**Background**

Our customers fit and replace locks in the outside doors of flats and houses. They need a Euro profile lock cylinder with a thumb turn: a key works it from outside, a knob from inside. It is sold with five reversible keys on a ring. It is a middle-priced product; cost matters, but so does feel. We expect to make 200,000 a year.

**Goals**

- Key and knob each swing the lock's cam lug through full turns, both ways. The knob needs no key.
- The key goes fully home wherever the knob was left.
- At least 20,000 usable key codes. A new code must need no new tooling.
- Pushing the key in takes 15 N at most.
- Working torque is up to 1.5 N·m. The drive from key to lug, and from knob to lug, bears 2.5 N·m without yielding.
- 25,000 cycles, in line with EN 1303.
- It hinders simple picking and a hand drill at the face. No attack grade is claimed.
- Mass with five keys is 320 g at most.

**Constraints**

- It fits a DIN 18252 lock case: barrel Ø17 mm, web 10 mm wide with a round foot, 33 mm high.
- Its body is 70 mm long, 35 mm each side of the lug's middle.
- One M5 screw from the door's edge holds it, under the middle of the lug and 19 mm below the barrel's axis.
- The lug sweeps a radius of 15 mm, within 10 mm of length.
- At rest the lug stands 30° ± 3° from straight down, so that the cylinder cannot be knocked through the door.
- The inside door plate, cut to the profile, may stand 5 mm past the cylinder. The knob projects 45 mm at most from the cylinder's end.
- It meets damp, dust and wet hands.
- We are a lock maker working mainly in small brass parts. Assembly is by hand at the bench, and dedicated tools are justified only for parts that are alike in every cylinder.

The designer's answer:

**What the door leaves me**

The lock case fixes the outside, so I work inwards. A Ø13 bore in the Ø17 barrel leaves a 2 mm wall. In it run a plug from the key's side and a spindle from the knob's side, both Ø12.95, with the cam between them in a 10 mm slot. The lug sweeps 15 mm, so I cut the slot to 15.5 mm below the axis. That leaves a bridge 9 mm high, with the M5 hole through it: only 1 mm of brass above the hole (0.6 mm at its countersunk mouths) and 3 mm below at mid-width, less towards the sides, where the foot rounds away. The standard positions force this, and it is the housing's weak place.

The hard load is 2.5 N·m. At the lug's tip that is 2500/15 = 167 N, which is mild. Inside, where the levers are 3 to 4 mm, it is not.

**A reversible key that survives the torque**

A key toothed on both edges would also be reversible. With cuts 1.55 mm deep from each edge, an 8.4 x 2.5 mm blade shrinks to 5.3 mm. Torsion then gives 2500/(0.25 x 5.3 x 2.5²) ≈ 300 MPa before any groove is cut, above the roughly 290 MPa at which even hard nickel silver yields in shear. I therefore code the flat faces with dimples and keep the full width. A plain 8.4 mm blade sees 2500/(0.27 x 8.4 x 2.5²) ≈ 176 MPa. Grooves and dimples raise that to about 225 MPa, by my estimate. Hard brass yields in shear at roughly 250 MPa, so it would stand at 0.9 of yield. I therefore make the keys of hard nickel silver, where it is 225/290 ≈ 0.78, and round the roots of the grooves in their faces to 0.15 mm.

The deepest dimple runs 1.75 mm to its point. Two of them back to back would need 3.5 mm in a 2.5 mm blade, so each face has its row 2 mm off the middle, on opposite sides. The keyway is offset by the same 2 mm, which puts the pins on the plug's centre plane.

**Finding 20,000 codes**

Six pins of four depths give 4^6 = 4,096 codes. A fifth depth gives 15,625, and its point would leave 0.3 mm of blade. A seventh pin gives 16,384, and at the 3.5 mm pitch its hole would run into the guide that I need behind the key's tip. Pins alone do not get there.

So I add a second reading. A wavy track in the key's upper face moves five small sliders by their pegs, each to one of two lanes 0.9 mm apart. Above them lies a side bar, sprung into a vee groove in the bore. Turning the plug presses the bar inwards, and it can sink only if all five sliders have their gates under it. The theoretical total is 4^6 x 2^5 = 131,072. The deepest dimple may only lie beside the outer lane, since elsewhere it leaves 0.2 mm under the track. With the deepest cut barred altogether, 3^6 x 2^5 = 23,328 codes remain. A new code needs only other choices from four pin lengths and two sliders, and another cutter path on the key.

The key pins are Ø2.9 in Ø3 holes, with 0.5 mm between chambers. With no key, the drivers stand 0.55 to 1.9 mm into the plug. Three of the six drivers are spools, which tilt and catch if the plug is turned while someone picks. Ahead of the first stack I press in two hardened dowels, Ø2 x 4 in the plug and Ø2 x 16 in the housing, to meet a drill.

**A knob that turns while the plug is locked**

If plug and knob both drove the cam all the time, a locked plug would lock the knob. So only the spindle is always coupled: its tang sits in a slot in the cam's inner wall. The plug joins through a winged slider, which the key's tip pushes into the same slot over its last 2 mm.

A slider fixed to its pusher would fail when the knob has been left turned. It would meet the cam's wall 1.5 mm early and hold the key 1.5 mm out, with the pins off the bottoms of their dimples. I put an overtravel spring between pusher and slider. The key goes home, the slider waits, and it drops in as the key turns. The wings sit 0.4 mm off the axis, so they enter at one angle only and the lug keeps its timing. A second spring, in the spindle, returns everything when the key is drawn.

The slider reaches 1.5 mm into the cam. With the wings' contacts about 7 mm apart, 2.5 N·m gives 2500/7 ≈ 360 N on about 1.5 x 2 mm, or 120 MPa. Cam and slider are hardened sintered steel, for the load and for 25,000 engagements. The brass tang sees the same pressure but is never disengaged.

A sprung ball in a seventh chamber drops into a dimple of the spindle at rest. The lug's tip then stands 15 x sin 30° = 7.5 mm off the middle plane, against 5 mm for the web.

**The knob**

The neck is Ø16.2 and 7.5 mm long, so it passes a door plate cut for the Ø17 barrel. The head is Ø26, scooped to a grip 8 mm thick. An M3 set screw reaches 2.5 mm into the spindle's stub. At 2.5 N·m it carries 2500/4 = 625 N, about 140 MPa over its core.

I forge the knob solid in aluminium. It is about 8.7 cm³. In brass that would be 73 g, and the set would weigh about 359 g, 39 g over the limit. Zinc would save only some 16 g, and a section this thick is hard to cast sound. A hollow brass knob would save more but needs a second piece and a joint. Aluminium brings the solid knob down to 23 g, at the price of a lighter feel and anodising instead of nickel.

**Making it**

The housing is sawn from drawn brass profile. Cast zinc would need draft: half a degree over an 18 mm chamber is 0.16 mm a side, three times the pins' play, so the chambers would be drilled anyway. Drawn profile asks for one section throughout, and I run the vee groove the full length so that a broach can pass. Plug and spindle are turned from free-cutting brass bar. The plug's keyway opens to one side and runs straight through for slitting and broaching.

Cam and slider are pressed along their axis, so neither has an undercut. Side sliders and side bar are too small and intricate to mill by the hundred thousand; they are injection moulded in 420 stainless and hardened. Pins, caps and pusher are turned in brass. Clips are stamped from spring strip. Keys are blanked from hard nickel silver strip, coined and milled. Springs are coiled in stainless wire. Set screw, E-clip, ball and dowels are bought.

**Putting it together**

Overtravel spring and slider go on the pusher, held by the E-clip. The plug gets its dowel, a key, the key pins, the side sliders, the bar on its springs, then the coupling, all greased. The long dowel goes into the housing and the cam into its slot. The plug slides in from one end with the bar held down, the spindle with its spring from the other. A clip is swung into each groove beside the cam. Drivers, ball and springs load from below, and seven caps are pressed in behind them. Knob, set screw with thread locker, ring and spare keys come last.

**Against the brief**

- Profile (Ø17, 10 and 33 mm), length (2 x 35 mm), screw position (19 mm), lug radius (15 mm) and lug width (9.2 of 10 mm): met as drawn.
- Lug at rest: met, 30° with about 1° of play at the ball and 1.3° at the tang, together 2.3° of the 3° allowed.
- Full turns by key and by knob, and key home at any knob position: met. The lug has 0.5 mm of room, and the overtravel spring shortens to 2.1 mm, enough for eight coils of its wire.
- Codes: met, at least 23,328 against 20,000, all with the same tools.
- Knob: met, 38.2 of 45 mm from the cylinder's end; the neck clears a plate 5 mm out.
- Key force of 15 N and 25,000 cycles: to be tested, greased.
- Working torque of 1.5 N·m: 135 MPa in the blade, 0.47 of yield; the 25,000 cycles must be run at it.
- 2.5 N·m: to be tested. The coupling has margin (120 MPa on brass that yields at about 300), and so has the set screw itself (140 MPa on hardened steel). Its pressure on the stub averages 83 MPa but peaks at the recess's mouth, which must be worked out. I estimate the grooved blade at 0.78 of yield over its whole section, and the track's square corners, the dimples' sharp points and even the rounded groove roots may yield locally. The brief allows no yielding, so the test must show that no twist remains. Square corners exceed the factor of 290/225 ≈ 1.3 that is left, so track and dimples need radii, and the roots larger ones or the blade more thickness, until the local stress works out below yield. The nickel silver strip costs more than brass.
- Mass: met by estimate. The knob's 23 g, the five keys' 78 g and 208 g for the rest make about 309 g against 320 g. That is only 3% under the limit, so a full set must be weighed, and the set screw's thread in aluminium tried at 2.5 N·m.
- Picking and drilling: hindered by spools, side bar and dowels; to be tested.
- Damp and dust: to be tested. As drawn, housing, plug and keys are nickel plated and the knob is anodised, but the keys' dimples and tracks are bare nickel silver and there is no seal. The aluminium knob must be in the test, since damp can corrode it where it touches the brass stub. Grip with wet hands is to be tried at 1.5 N·m.
- Cost: not costed; to be done for 200,000 a year before release.

Three more weak points. A wrong key left in the plug can tie the knob to a locked plug and block it, which could trap someone in a fire. Other plain thumb-turn cylinders share this, and a slipping coupling would not cure it, since it must hold the key's 2.5 N·m. This stays open until the coupling can free the knob from a locked plug. I propose a warning never to leave a key in the outside, and no sale for doors on prescribed escape routes; the client must say whether that will do, and hasn't yet. The plug's play is 0.05 mm nominal but reaches about 0.095 mm with an H7 bore and h8 plug. And the pin joints lie 0.05 mm inside the plug, up to 0.1 mm when the springs lift the key in its keyway; the plug's edge must then press the drivers down as it starts to turn.

design.py (build123d, millimetres) builds the pieces and their assembly, and ends with product, the parts list, where each made piece names the folder of its shop programs.

FILE: design.py
"""Euro profile lock cylinder 35/35 with thumb turn, six pin stacks, a side bar and five reversible dimple keys."""
from math import cos, radians, sqrt, tan

from build123d import *


# Housing. X runs along the barrel from the middle of the cam toward the key.
BARREL_D, WEB_W, PROFILE_H = 17, 10, 33  # mates with a DIN 18252 lock case
HALF_L = 35
FOOT_Z = BARREL_D / 2 - PROFILE_H
CAM_SLOT_W, CAM_SLOT_Z = 10, -15.5
FIXING_D, FIXING_Z, FIXING_SINK_D = 5, -19, 5.8  # M5 fixing screw of DIN 18252
BORE_D = 13
SEAT_D, SEAT_DEPTH = 14.3, 0.8

# Pin stacks. Stacks, side bar, coupling and detent are greased with lock grease at assembly.
CODE = (2, 3, 4, 3, 1, 2)  # depth of cut at each stack, from the shoulder on
SPOOLS = (0, 1, 0, 1, 0, 1)  # the stacks whose driver is a spool
FIRST_CUT, CUT_STEP = 0.2, 0.45
FIRST_PIN_X, PIN_PITCH = 30, 3.5
PIN_XS = [FIRST_PIN_X - i * PIN_PITCH for i in range(len(CODE))]
DETENT_X = -20
CHAMBER_XS = [*PIN_XS, DETENT_X]
CHAMBER_D, PIN_D = 3, 2.9
NOSE_D, NOSE_HOLE_D, PIN_TIP_D, PIN_DOME_R = 2.5, 2.6, 0.4, 5
PIN_STEP_Z, NOSE_L = -2.5, 3.3  # with the key out, each pin's shoulder lies on the step and all tips stand level
PIN_SHORT = 0.05  # the right key sets each joint this far inside the plug, so that no pin drags on the bore
PIN_LEAD, PIN_LEAD_L = 0.2, 0.8  # a tapered foot finds its chamber
DRIVER_L, DRIVER_CHAMFER = 6, 0.05
SPOOL_WAIST_D, SPOOL_HEAD_L, SPOOL_LEAD = 2, 0.7, 0.2  # a chamfer under each head leads it back into the chamber
CAP_D, CAP_L, CAP_LEAD = 3.03, 3, 0.3  # pressed in to the foot by a shouldered punch
CAP_Z = FOOT_Z + 0.25
PIN_SPRING_D, PIN_SPRING_WIRE, PIN_SPRING_FREE = 2.7, 0.25, 12.5
BALL_D, DETENT_DEPTH, DETENT_SLOPE = 2.778, 0.55, 30  # 7/64 inch ball of ISO 3290
DETENT_SPRING_WIRE, DETENT_SPRING_FREE = 0.35, 16.5

# Side bar. The key's wavy track moves five sliders by their pegs.
# Turning presses the bar out of its groove in the bore, and it gives way only if all five gates stand under it.
SIDE_CODE = (1, 2, 2, 2, 1)  # the track's inner or outer lane at each slider, from the shoulder on
SIDE_XS = [x - PIN_PITCH / 2 for x in PIN_XS[:len(SIDE_CODE)]]
SIDE_T, SIDE_SLOT_W = 1.5, 1.65  # of sliders and bar alike
SIDE_L, SIDE_H, SIDE_Z = 6.5, 2, 1.85  # a slider's length, its height beside the gate, and the floor that it runs on
PEG_D, PEG_L, GATE_W, GATE_DEPTH = 1.3, 1.1, 2.1, 0.65
BAR_X, BAR_SPAN, BAR_H = SIDE_XS[2], 18.5, 3  # span: from spring to spring
BAR_LAND, BAR_SLOPE, BAR_GROOVE_Z = 0.3, 30, 7.1
BAR_SPRING_XS = (BAR_X + BAR_SPAN / 2, BAR_X - BAR_SPAN / 2)
BAR_SPRING_D, BAR_SPRING_WIRE, BAR_SPRING_FREE = 1.5, 0.15, 2.8

# Hard pins, pressed into blind holes above and below the shear line, guard the stacks against a drill
DOWEL_D, DOWEL_OVERSIZE, DOWEL_X, DOWEL_ROOM = 2, 0.02, 32.9, 0.5
DOWEL_L, DOWEL_Z = 4, -2.2  # in the plug
LONG_DOWEL_L, LONG_DOWEL_Z = 16, -7.8  # in the housing

# Plug and spindle
PLUG_D = BORE_D - 0.05
FLANGE_D, FACE_X, FACE_CHAMFER = 14, 36, 1
REAR_X, END_CHAMFER = 1.7, 0.3
GROOVE_D, GROOVE_W = 11.8, 0.9
END_PLAY = 0.07  # each way, at flange and clip: room for the nickel, yet under the pins' play in their holes
FLANGE_X = HALF_L - SEAT_DEPTH + END_PLAY
KEY_OFFSET, KEYWAY_W = 2, 2.6  # the pins meet the blade off its middle, so the dimples of its two faces miss each other
MOUTH_D, MOUTH_DEPTH, MOUTH_POINT = 3.4, 2.4, 118  # the ward ribs begin only where the key's tip has centred the blade
KNOB_X = -35.2
STUB_D, STUB_L = 7.96, 9
RECESS_D, RECESS_DEPTH = 3.1, 2.5
CLIP_D, CLIP_T, CLIP_MOUTH, CLIP_CORNER = 14.6, 0.8, 11.1, 0.5
CLIP_BORE = GROOVE_D - 0.2  # free size: the clip grips the groove's floor
TOOTH_D, NOTCH_D = 2.5, 3  # a tooth keys the clip, so that its tips stay clear of the plug's slots
GROOVE_X = CAM_SLOT_W / 2 - CLIP_T - END_PLAY

# Cam
CAM_D, CAM_W = 16.2, 8
LUG_R, LUG_T, LUG_W, LUG_ROOT, LUG_CORNER = 15, 5.5, 9.2, 8.7, 1  # sweeps R15 as in DIN 18252
LUG_DRAFT = 12
LUG_REST = 30  # degrees from straight down when the key can be drawn
CAM_BORE_D, CAM_WALL = 13.1, 3.2

# Coupling. The key's tip drives the pusher, which carries the slider into the cam through a spring.
# If the knob was left turned, the key still goes home, and the slider drops in when the slots meet.
# As in other plain thumb-turn cylinders, any key that is home ties the knob to the plug
STROKE = 2
HUB_D, HUB_HOLE_D = 5.8, 6
WING_D, WING_T, DRIVE_SLOT_D, DRIVE_SLOT_W = 9.8, 3.2, 10.1, 3.4
WING_OFFSET = (DRIVE_SLOT_W - KEYWAY_W) / 2  # off the axis, so that the wings enter the cam at one angle only
TANG_X, SLOT_FLOOR_X = -0.1, 6.5
SLIDER_X, SLIDER_L, SLIDER_BORE_D = 0.1, 4, 2.2
STEM_D, PUSHER_L, PUSHER_HEAD_T, STEM_CHAMFER = 2, 11.5, 0.8, 0.2
E_CLIP_D, E_CLIP_BORE, E_CLIP_T, E_CLIP_MOUTH, E_GROOVE_W = 4, 1.5, 0.4, 1.28, 0.45  # DIN 6799 1.5
POCKET_D, POCKET_X = 4.5, -10
COUPLING_SPRING_D, COUPLING_SPRING_WIRE, COUPLING_SPRING_FREE = 3.2, 0.3, 14.5
OVERTRAVEL_SPRING_D, OVERTRAVEL_SPRING_WIRE, OVERTRAVEL_SPRING_FREE = 3.4, 0.25, 4.8

# Knob. X runs from the face of its neck.
NECK_D, NECK_L = 16.2, 7.5
COLLAR_D, COLLAR_FROM, COLLAR_TO = 19, 9.5, 15
HEAD_D, HEAD_FROM, KNOB_L = 26, 17, 38
GRIP_T, SCOOP_R, SCOOP_AT, SCOOP_RISE = 8, 9, 26.5, 7
STEP_BLEND, HEAD_BLEND, SCOOP_BLEND = 0.8, 1.5, 1
KNOB_BORE_D, KNOB_BORE_L = 8, 10
SCREW_D, SCREW_L, SCREW_AT = 3, 6, 4.3  # set screw ISO 4026 M3x6

# Key. X runs from the shoulders toward the bow; both faces are alike.
KEY_T, BLADE_W, BLADE_L, NECK_W = 2.5, 8.4, 27.5, 10.2
TIP_W, TIP_L, TIP_LAND, TIP_ANGLE = 5, 2, 0.3, 30
BOW = [(13, NECK_W / 2, 1.5), (18.3, 11.6, 2), (33, 14, 4.5), (35.2, 0, 50)]  # corners of one half: x, y, radius
EYE = [(28.2, 0, 50), (29, 10.3, 1.1), (31.5, 10.3, 1.1), (32.6, 0, 50)]
EYE_X = 30.4
FIELD = [(14, 4.8, 0), (19, 10.7, 1), (28, 12.2, 0), (27, 0, 50)]  # the hatched grip
PANEL_X, PANEL_L, PANEL_W = 22, 7.8, 16.6
HATCH_PITCH, HATCH_W, HATCH_DEPTH, HATCH_ANGLE = 0.9, 0.4, 0.15, 45
PIN_GROOVE = FIRST_CUT + PIN_TIP_D / 2  # the shallowest cut is the groove itself
DIMPLE_RAMP = 30  # each dimple runs out along the blade, so that its pin is lifted without wedging
WARD_Y, WARD_DEPTH, EDGE_CHAMFER = -0.6, 0.6, 0.6
ROOT_R = 0.15  # rounded roots spare the blade under torque, and stay clear of pins and ward ribs
GROOVES = [(BLADE_W / 2, EDGE_CHAMFER, -BLADE_L, 6, 0), (KEY_OFFSET, PIN_GROOVE, -BLADE_L, 9, ROOT_R),  # y, depth, from x, to x, root
           (WARD_Y, WARD_DEPTH, -BLADE_L, 7.5, ROOT_R), (-2.9, 0.55, -1, 7, ROOT_R)]
RUN_OUT = 4
TRACK_W, TRACK_DEPTH, TRACK_BEND, TRACK_DWELL = 1.5, 0.55, 2.5, 0.5
TRACK_X, TRACK_Y, TRACK_SWING = -1, -2.65, 0.45  # its start, and its two lanes to either side of TRACK_Y
FUNNEL = [(-22.5, TRACK_Y + TRACK_SWING), (-BLADE_L - 1, -4.1)]  # the track widens at the tip and gathers the pegs
RING_R, RING_WIRE, RING_PITCH, RING_SWEEP = 11.5, 0.8, 0.9, 478
RING_HOOK = [(0, 45, 4), (180, 113, 1), (90, 180, 1), (0, 50, 1)]  # turn, bend, radius: the end is hooked round the coil beside it

AXIS_Z, TURN = 72.3, -90
RING_AT, RING_TILT, RING_START = (76.4, -2.4, -14.5), (37, 13), 213
RING_DROP = 10  # where the ring passes the eye, below the axis
FAN_TILT = (-40, 59)
SPARES = [(273, -7, 158), (295, 6.5, 169), (311, 9, 193), (337, -1.5, 234)]  # angle on the ring, place along the eye, swing

# Worked out from the sizes above
SHEAR_Z = -PLUG_D / 2
JOINT_Z = SHEAR_Z + PIN_SHORT
LIP_Z = KEYWAY_W / 2 - EDGE_CHAMFER + 0.05
DRIVER_Z = -sqrt(SHEAR_Z**2 - LIP_Z**2)  # at a quarter turn the drivers ride on the lip of the keyway's open side
PIN_FOOT_R = PIN_D / 2 - PIN_LEAD
PIN_DOME_H = PIN_DOME_R - sqrt(PIN_DOME_R**2 - PIN_FOOT_R**2)
BALL_Z = SHEAR_Z - BALL_D / 2
DETENT_DROP = DETENT_DEPTH - BALL_D / 2 * (1 / cos(radians(DETENT_SLOPE)) - 1)
LANES = {1: TRACK_SWING, 2: -TRACK_SWING}
PEG_Y = KEY_OFFSET + TRACK_Y
SIDE_TRAVEL = 2 * TRACK_SWING + SIDE_SLOT_W - SIDE_T
GATE_Z = SIDE_Z + SIDE_H - GATE_DEPTH
BAR_Z = sqrt(BORE_D**2 - BAR_LAND**2) / 2 - BAR_H  # pressed in by the bore
BAR_RISE = BAR_GROOVE_Z - BAR_LAND / 2 * tan(radians(BAR_SLOPE)) - BAR_H - BAR_Z
BAR_SPRING_L = BAR_Z - SIDE_Z
KEY_TIP_X = FACE_X - BLADE_L
GUIDE_FLOOR_X = KEY_TIP_X + STROKE
SPRING_FOOT_Z = CAP_Z + CAP_L
PIN_SPRING_L = DRIVER_Z - DRIVER_L - SPRING_FOOT_Z
DETENT_SPRING_L = BALL_Z - sqrt(BALL_D**2 - (PIN_SPRING_D - 2 * DETENT_SPRING_WIRE)**2) / 2 - SPRING_FOOT_Z
COUPLING_SPRING_L = SLIDER_X - E_CLIP_T - POCKET_X
OVERTRAVEL_SPRING_L = KEY_TIP_X - PUSHER_HEAD_T - SLIDER_X - SLIDER_L
ON_END = (Align.CENTER, Align.CENTER, Align.MIN)
SUNK = (Align.CENTER, Align.CENTER, Align.MAX)


def rounded(half):
    """A face that is symmetric about X, from the corners (x, y, radius) of its upper half."""
    corners = half + [(x, -y, r) for x, y, r in reversed(half) if y]
    with BuildSketch() as sketch:
        Polygon(*[(x, y) for x, y, _ in reversed(corners)], align=None)
        for x, y, r in corners:
            if r:
                fillet(sketch.vertices().sort_by_distance((x, y, 0))[0], r)
    return sketch.sketch


def housing_profile():
    with BuildSketch() as profile:
        Circle(BARREL_D / 2)
        with Locations((0, FOOT_Z / 2)):
            SlotOverall(-FOOT_Z, WEB_W, rotation=90)
    return profile.sketch


def bar_groove():
    """The section (y, z) of the side bar's vee groove along the top of the bore."""
    flank_z = BAR_GROOVE_Z - SIDE_T * tan(radians(BAR_SLOPE))
    return [(0, 0), (SIDE_T, flank_z), (0, BAR_GROOVE_Z), (-SIDE_T, flank_z)]


def make_housing():
    with BuildPart() as housing:
        with BuildSketch(Plane.YZ):
            add(housing_profile())
        extrude(amount=HALF_L, both=True)
        with Locations(Plane.YZ.offset(HALF_L), Plane.ZY.offset(HALF_L)):
            CounterBoreHole(BORE_D / 2, SEAT_D / 2, SEAT_DEPTH, HALF_L)
        with Locations((0, 0, CAM_SLOT_Z)):
            Box(CAM_SLOT_W, PROFILE_H, PROFILE_H, align=ON_END, mode=Mode.SUBTRACT)
        with Locations(*[Plane((0, side * WEB_W / 2, FIXING_Z), z_dir=(0, side, 0)) for side in (1, -1)]):
            CounterSinkHole(FIXING_D / 2, FIXING_SINK_D / 2, WEB_W, 90)
        with Locations(*[(x, 0, 0) for x in CHAMBER_XS]):  # pin chambers
            Cylinder(CHAMBER_D / 2, PROFILE_H, align=SUNK, mode=Mode.SUBTRACT)
        with Locations((DOWEL_X, 0, LONG_DOWEL_Z + DOWEL_ROOM)):  # for the anti-drill pin
            Cylinder(DOWEL_D / 2, PROFILE_H, align=SUNK, mode=Mode.SUBTRACT)
        with BuildSketch(Plane.YZ):
            Polygon(*bar_groove(), align=None)
        extrude(amount=HALF_L, both=True, mode=Mode.SUBTRACT)
    return housing.part


def journal(way):
    """The outline that plug (way 1) and spindle (way -1) share, from the cam to the flange."""
    r = PLUG_D / 2
    return [(way * x, y) for x, y in [
        (REAR_X, r - END_CHAMFER), (REAR_X + END_CHAMFER, r), (GROOVE_X, r), (GROOVE_X, GROOVE_D / 2),
        (GROOVE_X + GROOVE_W, GROOVE_D / 2), (GROOVE_X + GROOVE_W, r), (FLANGE_X, r), (FLANGE_X, FLANGE_D / 2)]]


def keyway():
    """The keyway's section (y, z): a ward rib in the key's groove on each face, and a lip over its chamfer on the open side."""
    floor, wall = KEY_OFFSET - (BLADE_W + KEYWAY_W - KEY_T) / 2, KEYWAY_W / 2
    rib, edge = WARD_DEPTH - 0.1, KEY_OFFSET + BLADE_W / 2
    upper, lower = [[(floor, side * wall), (y - rib, side * wall), (y, side * (wall - rib)), (y + rib, side * wall)]
                    for side, y in ((1, KEY_OFFSET + WARD_Y), (-1, KEY_OFFSET - WARD_Y))]
    return [*lower, (FLANGE_D / 2, -wall), (FLANGE_D / 2, LIP_Z), (edge, LIP_Z), (edge - wall + LIP_Z, wall), *upper[::-1]]


def make_plug():
    with BuildPart() as plug:
        with BuildSketch():
            Polygon((REAR_X, 0), *journal(1), (FACE_X - FACE_CHAMFER, FLANGE_D / 2),
                    (FACE_X, FLANGE_D / 2 - FACE_CHAMFER), (FACE_X, 0), align=None)
        revolve(axis=Axis.X)
        with BuildSketch(Plane.YZ):
            Polygon(*keyway(), align=None)
        extrude(amount=FACE_X, mode=Mode.SUBTRACT)
        with Locations(Plane.YZ):  # guide for pusher and slider
            Cylinder(HUB_HOLE_D / 2, GUIDE_FLOOR_X, align=ON_END, mode=Mode.SUBTRACT)
        with Locations((0, 0, WING_OFFSET)):  # slot for the slider's wings
            Box(2 * SLOT_FLOOR_X, FLANGE_D, DRIVE_SLOT_W, mode=Mode.SUBTRACT)
        with Locations(*[Plane((x, 0, SHEAR_Z), z_dir=(0, 0, -1)) for x in PIN_XS]):  # stepped pin holes
            CounterBoreHole(NOSE_HOLE_D / 2, CHAMBER_D / 2, PIN_STEP_Z - SHEAR_Z, -SHEAR_Z)
        with Locations(Plane.ZY.offset(-FACE_X) * Pos(0, KEY_OFFSET)):  # lead-in at the keyway's mouth
            Cylinder(MOUTH_D / 2, MOUTH_DEPTH, align=ON_END, mode=Mode.SUBTRACT)
            with Locations((0, 0, MOUTH_DEPTH)):
                Cone(MOUTH_D / 2, 0, MOUTH_D / 2 / tan(radians(MOUTH_POINT / 2)), align=ON_END, mode=Mode.SUBTRACT)
        with Locations((DOWEL_X, 0, DOWEL_Z + DOWEL_ROOM)):  # for the anti-drill pin
            Cylinder(DOWEL_D / 2, PLUG_D, align=SUNK, mode=Mode.SUBTRACT)
        with BuildSketch(Plane.XY.offset(GATE_Z)), Locations((BAR_X, 0)):  # slot for the side bar
            SlotCenterToCenter(BAR_SPAN, SIDE_SLOT_W)
        extrude(amount=PLUG_D, mode=Mode.SUBTRACT)
        with BuildSketch(Plane.XY.offset(SIDE_Z)):  # pockets for its sliders and springs
            with Locations(*[(x, 0) for x in SIDE_XS]):
                SlotOverall(SIDE_L + SIDE_TRAVEL, SIDE_SLOT_W, rotation=90)
            with Locations(*[(x, 0) for x in BAR_SPRING_XS]):
                Circle(SIDE_SLOT_W / 2)
        extrude(amount=PLUG_D, mode=Mode.SUBTRACT)
        with BuildSketch(), Locations(*[(x, PEG_Y) for x in SIDE_XS]):  # windows for the pegs
            SlotCenterToCenter(2 * TRACK_SWING, SIDE_SLOT_W, rotation=90)
        extrude(amount=SIDE_Z, mode=Mode.SUBTRACT)
    return plug.part


def make_spindle():
    end = KNOB_X - STUB_L
    with BuildPart() as spindle:
        with BuildSketch():
            Polygon((TANG_X, 0), (TANG_X, WING_D / 2), (-REAR_X, WING_D / 2), *journal(-1), (KNOB_X, FLANGE_D / 2), (KNOB_X, STUB_D / 2),
                    (end + END_CHAMFER, STUB_D / 2), (end, STUB_D / 2 - END_CHAMFER), (end, 0), align=None)
        revolve(axis=Axis.X)
        with BuildSketch(Plane.YZ):  # flats of the tang
            with Locations(*[(0, WING_OFFSET + side * (WING_T + WING_D) / 2) for side in (1, -1)]):
                Rectangle(WING_D, WING_D)
        extrude(amount=-REAR_X, mode=Mode.SUBTRACT)
        with Locations(Plane.YZ):
            Cylinder(POCKET_D / 2, -POCKET_X, align=SUNK, mode=Mode.SUBTRACT)
        with Locations(Plane.YZ * Pos(BORE_D / 2, 0)):  # notch for the clip's tooth
            Cylinder(NOTCH_D / 2, GROOVE_X + GROOVE_W, align=SUNK, mode=Mode.SUBTRACT)
        with Locations((DETENT_X, 0, SHEAR_Z)):
            Cone(DETENT_DEPTH / tan(radians(DETENT_SLOPE)), 0, DETENT_DEPTH, align=ON_END, mode=Mode.SUBTRACT)
        with Locations((KNOB_X - SCREW_AT, 0, RECESS_DEPTH - KNOB_BORE_D / 2)):
            Cylinder(RECESS_D / 2, STUB_D, align=SUNK, mode=Mode.SUBTRACT)
    return spindle.part


def drive_section(hub_d, span, thickness):
    """A hub with two wings: the slider's section, and the opening in the cam's wall."""
    with BuildSketch() as section:
        Circle(span / 2)
        with Locations((0, WING_OFFSET)):
            Rectangle(2 * span, thickness, mode=Mode.INTERSECT)
        Circle(hub_d / 2)
    return section.sketch


def cam_outline():
    with BuildSketch() as outline:
        Rectangle(LUG_T, 2 * LUG_R, align=(Align.CENTER, Align.MAX))
        Circle(LUG_R, mode=Mode.INTERSECT)
        Circle(CAM_D / 2)
        fillet([v for v in outline.vertices() if abs(abs(v.X) - LUG_T / 2) < 0.01], LUG_CORNER)
    return outline.sketch


def cam_opening():
    return Rot(0, 0, LUG_REST) * drive_section(HUB_HOLE_D, DRIVE_SLOT_D, DRIVE_SLOT_W)


def make_cam():
    step = (LUG_W - CAM_W) / 2
    with BuildPart() as cam:
        with BuildSketch():
            add(cam_outline())
        extrude(amount=LUG_W / 2, both=True)
        with BuildSketch(Plane.YZ) as relief:  # the ring is narrower than the lug, to leave room for the clips
            Polygon((-LUG_ROOT, CAM_W / 2), (CAM_D, CAM_W / 2), (CAM_D, LUG_W / 2), (-LUG_ROOT - step * tan(radians(LUG_DRAFT)), LUG_W / 2), align=None)
            mirror(about=Plane.XZ)
        extrude(amount=CAM_D, both=True, mode=Mode.SUBTRACT)
        with BuildSketch(Plane.XY.offset(CAM_WALL / 2), Plane.YX.offset(CAM_WALL / 2)):
            Circle(CAM_BORE_D / 2)
        extrude(amount=CAM_W, mode=Mode.SUBTRACT)
        with BuildSketch():
            add(cam_opening())
        extrude(amount=CAM_W, both=True, mode=Mode.SUBTRACT)
    return cam.part


def make_slider():
    with BuildPart() as slider:
        with BuildSketch():
            add(drive_section(HUB_D, WING_D, WING_T))
            Circle(SLIDER_BORE_D / 2, mode=Mode.SUBTRACT)
        extrude(amount=SLIDER_L)
    return slider.part

def make_pusher():
    with BuildPart() as pusher:
        Cylinder(HUB_D / 2, PUSHER_HEAD_T, align=SUNK)
        Cylinder(STEM_D / 2, PUSHER_L, align=SUNK)
        chamfer(pusher.edges().sort_by(Axis.Z)[0], STEM_CHAMFER)
        with BuildSketch(Plane.XY.offset(SLIDER_X - KEY_TIP_X)):  # groove for the E-clip
            Circle(STEM_D)
            Circle(E_CLIP_BORE / 2, mode=Mode.SUBTRACT)
        extrude(amount=-E_GROOVE_W, mode=Mode.SUBTRACT)
    return pusher.part


def make_e_clip():
    with BuildPart() as clip:
        with BuildSketch():
            Circle(E_CLIP_D / 2)
            Circle(E_CLIP_BORE / 2, mode=Mode.SUBTRACT)
            Rectangle(E_CLIP_MOUTH, E_CLIP_D, align=(Align.CENTER, Align.MAX), mode=Mode.SUBTRACT)
        extrude(amount=E_CLIP_T)
    return clip.part

def make_clip():
    with BuildPart() as clip:
        with BuildSketch() as outline:
            Circle(CLIP_D / 2)
            Circle(CLIP_BORE / 2, mode=Mode.SUBTRACT)
            Rectangle(CLIP_MOUTH, CLIP_D, align=(Align.CENTER, Align.MAX), mode=Mode.SUBTRACT)
            with Locations((0, BORE_D / 2)):
                Circle(TOOTH_D / 2)
            Circle(CLIP_D / 2, mode=Mode.INTERSECT)
            fillet(outline.vertices().group_by(Axis.Y)[0], CLIP_CORNER)
            fillet(outline.vertices().sort_by_distance((0, CLIP_BORE / 2, 0))[:2], CLIP_CORNER)
        extrude(amount=CLIP_T)
    return clip.part


def knob_form():
    """The knob's outside: a turned form with a scoop for thumb and finger on each side."""
    dome = (HEAD_D / 2 - KNOB_L, HEAD_D / 2)
    with BuildPart() as knob:
        with BuildSketch() as outline:
            with BuildLine():
                Polyline((-KNOB_L, 0), (0, 0), (0, NECK_D / 2), (-NECK_L, NECK_D / 2), (-COLLAR_FROM, COLLAR_D / 2),
                         (-COLLAR_TO, COLLAR_D / 2), (-HEAD_FROM, HEAD_D / 2), dome)
                RadiusArc(dome, (-KNOB_L, 0), -HEAD_D / 2)
            make_face()
            fillet(outline.vertices().filter_by_position(Axis.X, -COLLAR_TO, -NECK_L), STEP_BLEND)
            fillet(outline.vertices().sort_by_distance((-HEAD_FROM, HEAD_D / 2, 0))[0], HEAD_BLEND)
        revolve(axis=Axis.X)
        with BuildSketch(Plane.XZ):
            with Locations(Pos(-SCOOP_AT, GRIP_T / 2 + SCOOP_R) * Rot(0, 0, -SCOOP_RISE) * Pos(-KNOB_L / 2, 0)):
                SlotCenterToCenter(KNOB_L, 2 * SCOOP_R)
            mirror(about=Plane.XZ)
        extrude(amount=HEAD_D, both=True, mode=Mode.SUBTRACT)
        fillet(knob.edges(Select.NEW), SCOOP_BLEND)
    return knob.part


def make_knob():
    form = knob_form()
    with BuildPart() as knob:
        add(form)
        with Locations(Plane.YZ):  # seat for the spindle
            Hole(KNOB_BORE_D / 2, KNOB_BORE_L)
        with Locations(Plane.XZ.offset(NECK_D / 2) * Pos(-SCREW_AT, 0)):
            Hole(SCREW_D / 2, NECK_D / 2)
    return knob.part


def key_outline():
    blade = [(-BLADE_L, TIP_W / 2, 0), (TIP_L - BLADE_L, BLADE_W / 2, 0), (0, BLADE_W / 2, 0), (0, NECK_W / 2, 0)]
    return rounded(blade + BOW) - rounded(EYE)


def bow_relief():
    """What is coined into each face of the bow: a hatched grip round two plain panels."""
    field = rounded(FIELD)
    with BuildSketch() as relief:
        with Locations(Pos(PANEL_X, 0) * Rot(0, 0, -HATCH_ANGLE)), GridLocations(HATCH_PITCH, 0, 31, 1):
            Rectangle(HATCH_W, 2 * PANEL_W)
        add(field, mode=Mode.INTERSECT)
        with Locations((PANEL_X, 0)):
            Rectangle(PANEL_L + 2 * HATCH_W, PANEL_W + 2 * HATCH_W)
            Rectangle(PANEL_L, PANEL_W, mode=Mode.SUBTRACT)
            Rectangle(HATCH_W, PANEL_W)
    return relief.sketch


def track_line():
    """The track's middle from shoulder to tip: level at each side slider, with a ramp wherever the lane changes."""
    xs = [TRACK_X, *[x - FACE_X for x in SIDE_XS]]
    ys = [TRACK_Y + LANES[lane] for lane in (2, *SIDE_CODE)]
    ramps = [point for x, y, next_y in zip(xs, ys, ys[1:]) if y != next_y
             for point in ((x - TRACK_DWELL, y), (x - PIN_PITCH + TRACK_DWELL, next_y))]
    with BuildLine() as line:
        FilletPolyline((xs[0], ys[0]), *ramps, (-BLADE_L - 1, ys[-1]), radius=TRACK_BEND)
    return line.wire()


def cut_depth(cut):
    return FIRST_CUT + (cut - 1) * CUT_STEP


def dimples():
    """x and depth of each 90 degree dimple, to its point."""
    return [(x - FACE_X, cut_depth(cut) + PIN_TIP_D / 2) for x, cut in zip(PIN_XS, CODE) if cut > 1]


def dimple(depth):
    """What the 90 degree cutter takes from the key's face as it ramps down to a dimple's point and up again."""
    slope = tan(radians(DIMPLE_RAMP))
    rim = rounded([(-depth / slope, 0, 0), (0, depth / sqrt(1 - slope**2), depth), (depth / slope, 0, 0)])
    with BuildPart() as hollow:
        loft([rim.face(), Vertex(0, 0, -depth)])
    return hollow.part


def make_key():
    outline, relief, track = key_outline(), bow_relief(), track_line()
    faces = [Plane.XY.rotated((roll, 0, 0)).offset(KEY_T / 2) for roll in (0, 180)]
    bevel_l = (KEY_T - TIP_LAND) / 2 / tan(radians(TIP_ANGLE))
    with BuildPart() as key:
        with BuildSketch():
            add(outline)
        extrude(amount=KEY_T / 2, both=True)
        with BuildSketch(Plane.XZ):  # the tip's bevels lead the pins onto the blade
            Polygon((-BLADE_L, TIP_LAND / 2), (bevel_l - BLADE_L, KEY_T / 2), (-BLADE_L, KEY_T / 2), align=None)
            mirror(about=Plane.XZ)
        extrude(amount=BLADE_W, both=True, mode=Mode.SUBTRACT)
        for face in faces:  # long vee grooves, which run out on the neck
            for y, depth, start, end, root in GROOVES:
                vee = Rot(0, 0, 90) * rounded([(0, 0, root), (1, 1, 0)])
                for x, sunk in ((start, depth), (end - RUN_OUT, depth), (end, 0)):
                    with BuildSketch(face * Pos(x, y, -sunk) * Rot(90, 90, 0)):
                        add(vee)
                loft(ruled=True, mode=Mode.SUBTRACT)
        for x, depth in dimples():
            hollow = dimple(depth)
            with Locations(*faces), Locations((x, KEY_OFFSET)):
                add(hollow, mode=Mode.SUBTRACT)
        with BuildSketch(*faces):
            SlotArc(track, TRACK_W)
            SlotCenterPoint(FUNNEL[1], FUNNEL[0], TRACK_W)
        extrude(amount=-TRACK_DEPTH, mode=Mode.SUBTRACT)
        with BuildSketch(*faces):
            add(relief)
        extrude(amount=-HATCH_DEPTH, mode=Mode.SUBTRACT)
    return key.part


def make_key_ring():
    height = RING_PITCH * RING_SWEEP / 360
    with BuildPart() as ring:
        with BuildLine():
            coil = Helix(RING_PITCH, height, RING_R, center=(0, 0, -height / 2))
            end = Plane(coil @ 1, x_dir=Vector(0, 0, 1).cross(coil % 1), z_dir=coil % 1).location
            for turn, bend, radius in RING_HOOK:
                start, middle, end = [end * Rot(0, 0, turn) * Pos(radius, 0, 0) * Rot(0, angle, 0) * Pos(-radius, 0, 0)
                                      for angle in (0, bend / 2, bend)]
                ThreePointArc(start.position, middle.position, end.position)
        with BuildSketch(Plane(coil @ 0, z_dir=coil % 0)):
            Circle(RING_WIRE / 2)
        sweep()
    return ring.part


def key_pin_length(cut):
    return cut_depth(cut) - KEY_T / 2 - JOINT_Z


def make_key_pin(cut):
    length, r = key_pin_length(cut), PIN_D / 2
    rim, shoulder = (PIN_FOOT_R, PIN_DOME_H), length - NOSE_L
    with BuildPart() as pin:
        with BuildSketch(Plane.XZ):
            with BuildLine():
                RadiusArc((0, 0), rim, -PIN_DOME_R)
                Polyline(rim, (r, PIN_LEAD_L), (r, shoulder), (NOSE_D / 2, shoulder), (NOSE_D / 2, length - (NOSE_D - PIN_TIP_D) / 2),
                         (PIN_TIP_D / 2, length), (0, length), (0, 0))
            make_face()
        revolve()
    return pin.part


def make_driver_pin():
    with BuildPart() as pin:
        Cylinder(PIN_D / 2, DRIVER_L, align=SUNK)
        chamfer(pin.edges().filter_by(GeomType.CIRCLE), DRIVER_CHAMFER)
    return pin.part


def make_spool_pin():
    with BuildPart() as pin:
        add(make_driver_pin())
        with BuildSketch(Plane.XY.offset(-SPOOL_HEAD_L)):
            Circle(PIN_D)
            Circle(SPOOL_WAIST_D / 2, mode=Mode.SUBTRACT)
        extrude(amount=2 * SPOOL_HEAD_L - DRIVER_L, mode=Mode.SUBTRACT)
        chamfer(pin.edges(Select.NEW).filter_by(GeomType.CIRCLE).sort_by(SortBy.RADIUS)[-2:], SPOOL_LEAD)
    return pin.part


def make_side_slider(lane):
    with BuildPart() as slider:
        with BuildSketch():
            SlotOverall(SIDE_L, SIDE_T)
        extrude(amount=PLUG_D / 2)
        with BuildSketch(Plane.XZ):  # two horns reach up to the bore, which keeps the peg down in the track
            with Locations((SIDE_TRAVEL / 2, -SIDE_Z)):
                Circle(PLUG_D / 2)
            with Locations((-SIDE_TRAVEL / 2, -SIDE_Z)):
                Circle(PLUG_D / 2, mode=Mode.INTERSECT)
            with Locations((0, SIDE_H)):
                Rectangle(GATE_W + 2 * TRACK_SWING, PLUG_D, align=(Align.CENTER, Align.MIN), mode=Mode.SUBTRACT)
            with Locations((-LANES[lane], SIDE_H)):  # the gate
                Rectangle(GATE_W, 2 * GATE_DEPTH, mode=Mode.SUBTRACT)
        extrude(amount=SIDE_T, both=True, mode=Mode.INTERSECT)
        with Locations((PEG_Y, 0, 0)):
            Cylinder(PEG_D / 2, PEG_L, align=SUNK)
    return slider.part


def make_side_bar():
    eaves = BAR_H - (SIDE_T - BAR_LAND / 2) * tan(radians(BAR_SLOPE))
    with BuildPart() as bar:
        with BuildSketch():
            SlotCenterToCenter(BAR_SPAN, SIDE_T)
        extrude(amount=BAR_H)
        with BuildSketch(Plane.YZ):  # its ridge fits the groove in the bore
            Polygon((BAR_LAND / 2, BAR_H), (SIDE_T, eaves), (SIDE_T, BAR_H), align=None)
            mirror(about=Plane.YZ)
        extrude(amount=BAR_SPAN, both=True, mode=Mode.SUBTRACT)
    return bar.part


def make_detent_ball():
    with BuildPart() as ball:
        Sphere(BALL_D / 2)
    return ball.part


def make_chamber_cap():
    with BuildPart() as cap:
        Cylinder(CAP_D / 2, CAP_L, align=ON_END)
        chamfer(cap.edges().sort_by(Axis.Z)[-1], CAP_LEAD)
    return cap.part


def make_spring(d, wire, length):
    with BuildPart() as spring:
        with BuildSketch():
            Circle(d / 2)
            Circle(d / 2 - wire, mode=Mode.SUBTRACT)
        extrude(amount=length)
    return spring.part


def make_set_screw():
    with BuildPart() as screw:
        Cylinder(SCREW_D / 2, SCREW_L, align=SUNK)
        chamfer(screw.edges().sort_by(Axis.Z)[0], 0.35)
        with BuildSketch():
            RegularPolygon(0.75, 6, major_radius=False)
        extrude(amount=-2, mode=Mode.SUBTRACT)
    return screw.part


def make_anti_drill_pin(length):
    with BuildPart() as pin:
        Cylinder((DOWEL_D + DOWEL_OVERSIZE) / 2, length, align=SUNK)
        chamfer(pin.edges().filter_by(GeomType.CIRCLE), DOWEL_D / 10)
    return pin.part


if __name__ == "__main__":
    axis = Pos(0, 0, AXIS_Z)
    turned = axis * Rot(TURN, 0, 0)
    across = Plane.YZ.location
    knob_at = axis * Pos(KNOB_X, 0, 0)  # square to the key, so that the grip stands upright in its detent
    ring_at = axis * Pos(RING_AT) * Rot(*RING_TILT, 0)
    eyes = [(ring_at * Rot(0, 0, angle) * Pos(RING_R, 0, 0)).position for angle, _, _ in SPARES]
    spares = [Pos(eye) * Rot(*FAN_TILT, swing) * Pos(-EYE_X, -along, 0) for eye, (_, along, swing) in zip(eyes, SPARES)]
    key, clip, cap, spool, driver = make_key(), make_clip(), make_chamber_cap(), make_spool_pin(), make_driver_pin()
    pin_spring = make_spring(PIN_SPRING_D, PIN_SPRING_WIRE, PIN_SPRING_L)
    detent_spring = make_spring(PIN_SPRING_D, DETENT_SPRING_WIRE, DETENT_SPRING_L)
    coupling_spring = make_spring(COUPLING_SPRING_D, COUPLING_SPRING_WIRE, COUPLING_SPRING_L)
    overtravel_spring = make_spring(OVERTRAVEL_SPRING_D, OVERTRAVEL_SPRING_WIRE, OVERTRAVEL_SPRING_L)
    bar_spring = make_spring(BAR_SPRING_D, BAR_SPRING_WIRE, BAR_SPRING_L)
    stacks = [axis * Pos(x, 0, DRIVER_Z) for x in PIN_XS]

    def key_pins(cut):
        pin = make_key_pin(cut)
        return [turned * Pos(x, 0, JOINT_Z) * pin for x, c in zip(PIN_XS, CODE) if c == cut]

    def side_sliders(lane):
        slider = make_side_slider(lane)
        return [turned * Pos(x, LANES[lane], SIDE_Z) * Rot(0, 0, 90) * slider for x, c in zip(SIDE_XS, SIDE_CODE) if c == lane]

    assembly = Compound(children=[
        axis * make_housing(),  # Housing-1
        turned * make_plug(),  # Plug-1
        turned * make_spindle(),  # Spindle-1
        turned * Rot(-LUG_REST, 0, 0) * across * make_cam(),  # Cam-1
        turned * Pos(SLIDER_X, 0, 0) * across * make_slider(),  # Slider-1
        turned * Pos(KEY_TIP_X, 0, 0) * across * make_pusher(),  # Pusher-1
        turned * Pos(SLIDER_X - E_CLIP_T, 0, 0) * across * make_e_clip(),  # E-clip-1
        turned * Pos(SLIDER_X + SLIDER_L, 0, 0) * across * overtravel_spring,  # Overtravel spring-1
        turned * Pos(POCKET_X, 0, 0) * across * coupling_spring,  # Coupling spring-1
        *[turned * Pos(x, 0, 0) * Rot(-90, 0, 0) * across * clip for x in (GROOVE_X, -GROOVE_X - CLIP_T)],  # Clip
        knob_at * make_knob(),  # Knob-1
        knob_at * Pos(-SCREW_AT, RECESS_DEPTH - KNOB_BORE_D / 2 - SCREW_L, 0) * Rot(90, 0, 0) * make_set_screw(),  # Set screw-1
        turned * Pos(DOWEL_X, 0, DOWEL_Z) * make_anti_drill_pin(DOWEL_L),  # Anti-drill pin-1
        axis * Pos(DOWEL_X, 0, LONG_DOWEL_Z) * make_anti_drill_pin(LONG_DOWEL_L),  # Long anti-drill pin-1
        *side_sliders(1),  # Side slider A
        *side_sliders(2),  # Side slider B
        turned * Pos(BAR_X, 0, BAR_Z) * make_side_bar(),  # Side bar-1
        *[turned * Pos(x, 0, SIDE_Z) * bar_spring for x in BAR_SPRING_XS],  # Side bar spring
        *key_pins(1),  # Key pin A
        *key_pins(2),  # Key pin B
        *key_pins(3),  # Key pin C
        *key_pins(4),  # Key pin D
        *[place * driver for place, is_spool in zip(stacks, SPOOLS) if not is_spool],  # Driver pin
        *[place * spool for place, is_spool in zip(stacks, SPOOLS) if is_spool],  # Spool pin
        *[axis * Pos(x, 0, SPRING_FOOT_Z) * pin_spring for x in PIN_XS],  # Pin spring
        axis * Pos(DETENT_X, 0, BALL_Z) * make_detent_ball(),  # Detent ball-1
        axis * Pos(DETENT_X, 0, SPRING_FOOT_Z) * detent_spring,  # Detent spring-1
        *[axis * Pos(x, 0, CAP_Z) * cap for x in CHAMBER_XS],  # Chamber cap
        turned * Pos(FACE_X, KEY_OFFSET, 0) * key,  # Key-1
        *[place * key for place in spares],  # Key
        ring_at * Rot(0, 0, RING_START) * Rot(180, 0, 0) * make_key_ring(),  # Key ring-1
    ])

    X, Y, Z = (1, 0, 0), (0, 1, 0), (0, 0, 1)
    centre, foot = (0, 0, AXIS_Z), AXIS_Z + SPRING_FOOT_Z
    pins = [f"Key pin {'ABCD'[cut - 1]}-{CODE[:i + 1].count(cut)}" for i, cut in enumerate(CODE)]
    drivers = [f"{('Driver', 'Spool')[kind]} pin-{SPOOLS[:i + 1].count(kind)}" for i, kind in enumerate(SPOOLS)]
    sliders = [f"Side slider {'AB'[lane - 1]}-{SIDE_CODE[:i + 1].count(lane)}" for i, lane in enumerate(SIDE_CODE)]
    bar_springs = ["Side bar spring-1", "Side bar spring-2"]
    stack_numbers = range(1, len(CODE) + 1)
    pin_ranges = [(FIRST_CUT - cut_depth(cut), PIN_STEP_Z + NOSE_L + KEY_T / 2 - cut_depth(cut)) for cut in CODE]
    driver_ranges = [(min(JOINT_Z + low, SHEAR_Z) - DRIVER_Z, JOINT_Z + high - DRIVER_Z) for low, high in pin_ranges]
    springs = [f"Pin spring-{n}" for n in stack_numbers]
    caps = [f"Chamber cap-{n}" for n in range(1, len(CHAMBER_XS) + 1)]
    spare_keys = [f"Key-{n + 2}" for n in range(len(SPARES))]
    at_rest = {"key turn": -TURN}
    DRAW = BLADE_L + 4
    brass = {"material": "brass C360", "finish": "brass"}
    plated = {"material": "brass C360", "finish": "nickel"}
    stainless = {"material": "stainless spring steel 301", "finish": "stainless steel"}
    hardened = {"material": "stainless steel 420", "finish": "stainless steel"}
    bought_hard = {"material": "bearing steel 100Cr6", "finish": "steel"}

    product = {
        "name": "Euro profile lock cylinder with thumb turn and five dimple keys",
        "yearly": 200000,
        "pieces": {
            "Housing": {"folder": "housing", **plated},
            "Plug": {"folder": "plug", **plated},
            "Spindle": {"folder": "spindle", **brass},
            "Cam": {"folder": "cam", "material": "sintered steel", "finish": "blackened steel"},
            "Slider": {"folder": "slider", "material": "sintered steel", "finish": "blackened steel"},
            "Pusher": {"folder": "pusher", **brass},
            "E-clip": {"bought": "DIN6799 1.5"},
            "Overtravel spring": {"folder": "overtravel_spring", **stainless},
            "Coupling spring": {"folder": "coupling_spring", **stainless},
            "Clip": {"folder": "clip", "material": "spring steel", "finish": "blackened steel", "flexible": True},
            "Knob": {"folder": "knob", "material": "aluminium 6082", "finish": "anodised aluminium"},
            "Set screw": {"bought": "ISO4026 M3x6"},
            "Anti-drill pin": {"bought": "hardened oversize dowel pin 2.02 x 4", "grams": 0.1, **bought_hard},
            "Long anti-drill pin": {"bought": "hardened oversize dowel pin 2.02 x 16", "grams": 0.4, **bought_hard},
            **{f"Side slider {lane}": {"folder": f"side_slider_{lane.lower()}", **hardened} for lane in "AB"},
            "Side bar": {"folder": "side_bar", **hardened},
            "Side bar spring": {"folder": "side_bar_spring", **stainless},
            **{f"Key pin {size}": {"folder": f"key_pin_{size.lower()}", **brass} for size in "ABCD"},
            "Driver pin": {"folder": "driver_pin", **brass},
            "Spool pin": {"folder": "spool_pin", **brass},
            "Pin spring": {"folder": "pin_spring", **stainless},
            "Detent ball": {"bought": "BALL 2.778"},
            "Detent spring": {"folder": "detent_spring", **stainless},
            "Chamber cap": {"folder": "chamber_cap", **brass},
            "Key": {"folder": "key", "material": "nickel silver C752", "finish": "nickel"},
            "Key ring": {"folder": "key_ring", "material": "stainless steel 304", "finish": "stainless steel"},
        },

        "bodies": {
            "housing": ["Housing-1"],
            "plug": ["Plug-1", "Clip-1", "Anti-drill pin-1"],
            "thumb turn": ["Spindle-1", "Cam-1", "Clip-2", "Knob-1", "Set screw-1"],
            "pusher": ["Pusher-1", "E-clip-1"],
            "slider": ["Slider-1"],
            "detent": ["Detent ball-1"],
            "side bar": ["Side bar-1"],
            **{f"side slider {n}": [slider] for n, slider in enumerate(sliders, 1)},
            "key": ["Key-1"],
            "ring": ["Key ring-1"],
            **{f"key pin {n}": [pin] for n, pin in zip(stack_numbers, pins)},
            **{f"driver {n}": [pin] for n, pin in zip(stack_numbers, drivers)},
            **{f"spare {n}": [spare] for n, spare in enumerate(spare_keys, 1)},
        },
        "joins": [
            ["Clip-1", "Plug-1", "snap"], ["Clip-2", "Spindle-1", "snap"], ["E-clip-1", "Pusher-1", "snap"],
            ["Set screw-1", "Knob-1", "glue"],  # thread locker
            *[[copy, "Housing-1", "press"] for copy in (*caps, "Long anti-drill pin-1")],
            ["Anti-drill pin-1", "Plug-1", "press"],
        ],

        "joints": [
            # The sprung drivers brake the plug while the right key is home, and lock it otherwise.
            {"name": "key turn", "type": "hinge", "on": "housing", "moves": "plug", "at": centre, "axis": X, "holds_by": ["Driver pin-1", "Plug-1"]},
            {"name": "key", "type": "slide", "on": "plug", "moves": "key", "at": (FACE_X, 0, AXIS_Z), "axis": X, "range": [0, DRAW],
             "comes_out": True, "after": at_rest},
            {"name": "thumb turn", "type": "hinge", "on": "plug", "moves": "thumb turn", "at": centre, "axis": X,
             "after": {**at_rest, "key": DRAW}, "holds_by": ["Detent ball-1", "Spindle-1"]},
            {"name": "pusher", "type": "slide", "on": "plug", "moves": "pusher", "at": centre, "axis": X, "range": [0, STROKE]},
            {"name": "slider", "type": "slide", "on": "pusher", "moves": "slider", "at": centre, "axis": X, "range": [0, CAM_WALL / 2 - SLIDER_X]},
            *[{"name": f"key pin {n}", "type": "slide", "on": "plug", "moves": f"key pin {n}", "at": (x, 0, AXIS_Z), "axis": Y, "range": travel}
              for n, x, travel in zip(stack_numbers, PIN_XS, pin_ranges)],
            *[{"name": f"driver {n}", "type": "slide", "on": "housing", "moves": f"driver {n}", "at": (x, 0, AXIS_Z), "axis": Z, "range": travel}
              for n, x, travel in zip(stack_numbers, PIN_XS, driver_ranges)],
            *[{"name": f"side slider {n}", "type": "slide", "on": "plug", "moves": f"side slider {n}", "at": (x, 0, AXIS_Z), "axis": Z,
               "range": [LANES[lane] - SIDE_TRAVEL / 2, LANES[lane] + SIDE_TRAVEL / 2]} for n, (x, lane) in enumerate(zip(SIDE_XS, SIDE_CODE), 1)],
            {"name": "side bar", "type": "slide", "on": "plug", "moves": "side bar", "at": (BAR_X, 0, AXIS_Z), "axis": Y,
             "range": [GATE_Z - BAR_Z, BAR_RISE]},
            {"name": "detent", "type": "slide", "on": "housing", "moves": "detent", "at": (DETENT_X, 0, AXIS_Z), "axis": Z, "range": [0, DETENT_DROP]},
            {"name": "ring", "type": "hinge", "on": "key", "moves": "ring", "at": (FACE_X + EYE_X, 0, AXIS_Z - RING_DROP), "axis": X, "slack": True},
            *[{"name": f"spare {n}", "type": "hinge", "on": "ring", "moves": f"spare {n}", "at": eye, "axis": Plane(place).z_dir, "slack": True}
              for n, (eye, place) in enumerate(zip(eyes, spares), 1)],
        ],
        "stops": [{"joint": "key", "at": 0, "between": ["Key-1", "Plug-1"]}],
        "followers": [
            {"joint": "pusher", "between": ["Pusher-1", "Key-1"], "toward": 1},
            {"joint": "slider", "between": ["Slider-1", "Cam-1", "E-clip-1"], "toward": -1},
            # Each pin spring lifts its key pin through the driver.
            *[{"joint": f"key pin {n}", "between": [pin, "Key-1"], "toward": 1} for n, pin in zip(stack_numbers, pins)],
            *[{"joint": f"driver {n}", "between": [driver, pin, "Plug-1"], "toward": 1} for n, driver, pin in zip(stack_numbers, drivers, pins)],
            *[{"joint": f"side slider {n}", "between": [slider, "Key-1"], "pushed": True} for n, slider in enumerate(sliders, 1)],
            {"joint": "side bar", "between": ["Side bar-1", "Housing-1", *drivers], "toward": 1},
            {"joint": "detent", "between": ["Detent ball-1", "Spindle-1"], "toward": 1},
        ],
        "springs": [
            {"copy": "Coupling spring-1", "from": ["thumb turn", (POCKET_X, 0, AXIS_Z)], "to": ["pusher", (SLIDER_X - E_CLIP_T, 0, AXIS_Z)]},
            {"copy": "Overtravel spring-1", "from": ["slider", (SLIDER_X + SLIDER_L, 0, AXIS_Z)], "to": ["pusher", (KEY_TIP_X - PUSHER_HEAD_T, 0, AXIS_Z)]},
            *[{"copy": spring, "from": ["housing", (x, 0, foot)], "to": [f"driver {n}", (x, 0, foot + PIN_SPRING_L)]}
              for n, x, spring in zip(stack_numbers, PIN_XS, springs)],
            *[{"copy": spring, "from": ["plug", (x, SIDE_Z, AXIS_Z)], "to": ["side bar", (x, BAR_Z, AXIS_Z)]}
              for x, spring in zip(BAR_SPRING_XS, bar_springs)],
            {"copy": "Detent spring-1", "from": ["housing", (DETENT_X, 0, foot)], "to": ["detent", (DETENT_X, 0, foot + DETENT_SPRING_L)]},
        ],
        "order": [
            {"group": "coupling", "steps": [
                {"put": ["Pusher-1"]},
                *[{"put": [copy], "from": (-1, 0, 0), "travel": 12} for copy in ("Overtravel spring-1", "Slider-1")],
                {"put": ["E-clip-1"], "from": Y, "travel": 6}]},
            {"group": "plug", "steps": [
                {"put": ["Plug-1"]},
                {"put": ["Anti-drill pin-1"], "from": (0, -1, 0), "travel": 10},
                {"put": ["Key-1"], "from": X, "travel": DRAW},
                {"put": pins, "from": (0, -1, 0), "travel": 10},
                *[{"put": copies, "from": Y, "travel": 10} for copies in ([*sliders, *bar_springs], ["Side bar-1"])],
                {"put": ["@coupling"], "from": (-1, 0, 0), "travel": 12}]},
            {"group": "spindle", "steps": [
                {"put": ["Spindle-1"]},
                {"put": ["Coupling spring-1"], "from": X, "travel": 12}]},
            {"put": ["Housing-1"]},
            {"put": ["Long anti-drill pin-1"], "from": (0, 0, -1), "travel": 22},
            {"put": ["Cam-1"], "from": Z, "travel": 20},
            {"put": ["@plug"], "from": X, "travel": 42},
            {"put": ["@spindle"], "from": (-1, 0, 0), "travel": 40},
            # Each clip is hooked into its groove by one tip and swung home, clear of the bridge.
            {"put": ["Clip-1", "Clip-2"], "turn": {"at": (0, GROOVE_D / 2, AXIS_Z + 2), "axis": X, "angle": 45}, "from": Y, "travel": 12},
            *[{"put": copies, "from": (0, 0, -1), "travel": 22}
              for copies in ([*drivers, "Detent ball-1"], [*springs, "Detent spring-1"], caps)],
            {"put": ["Knob-1"], "from": (-1, 0, 0), "travel": 12},
            {"put": ["Set screw-1"], "from": (0, -1, 0), "travel": 10},
            {"put": ["Key ring-1"], "in_place": "threaded"},
            *[{"put": [spare], "along": "Key ring-1"} for spare in spare_keys],
        ],
        "show": [
            {"move": {"key turn": 90, "ring": -90}, "seconds": 1},
            {"move": {"key": DRAW}, "seconds": 1},
            {"move": {"thumb turn": 330}, "seconds": 1.8},
            {"move": {"key": 0}, "seconds": 1},
            {"move": {"key turn": 60, "thumb turn": 360, "ring": -60}, "seconds": 0.4},
            {"move": {"key turn": 0, "ring": 0}, "seconds": 0.8},
        ],
        "stands": False,
        "mounted": ["Housing-1"],
        "spec": {
            "mates": [["Housing-1", "M5"]],
            "work": [{"drive": "key", "by": "finger", "out": "pusher", "travel": STROKE}],
            "loads": [{"joint": "key turn", "newton_metres": 2.5}, {"joint": "thumb turn", "newton_metres": 2.5}],  # the key's proof torque in EN 1303
        },
    }
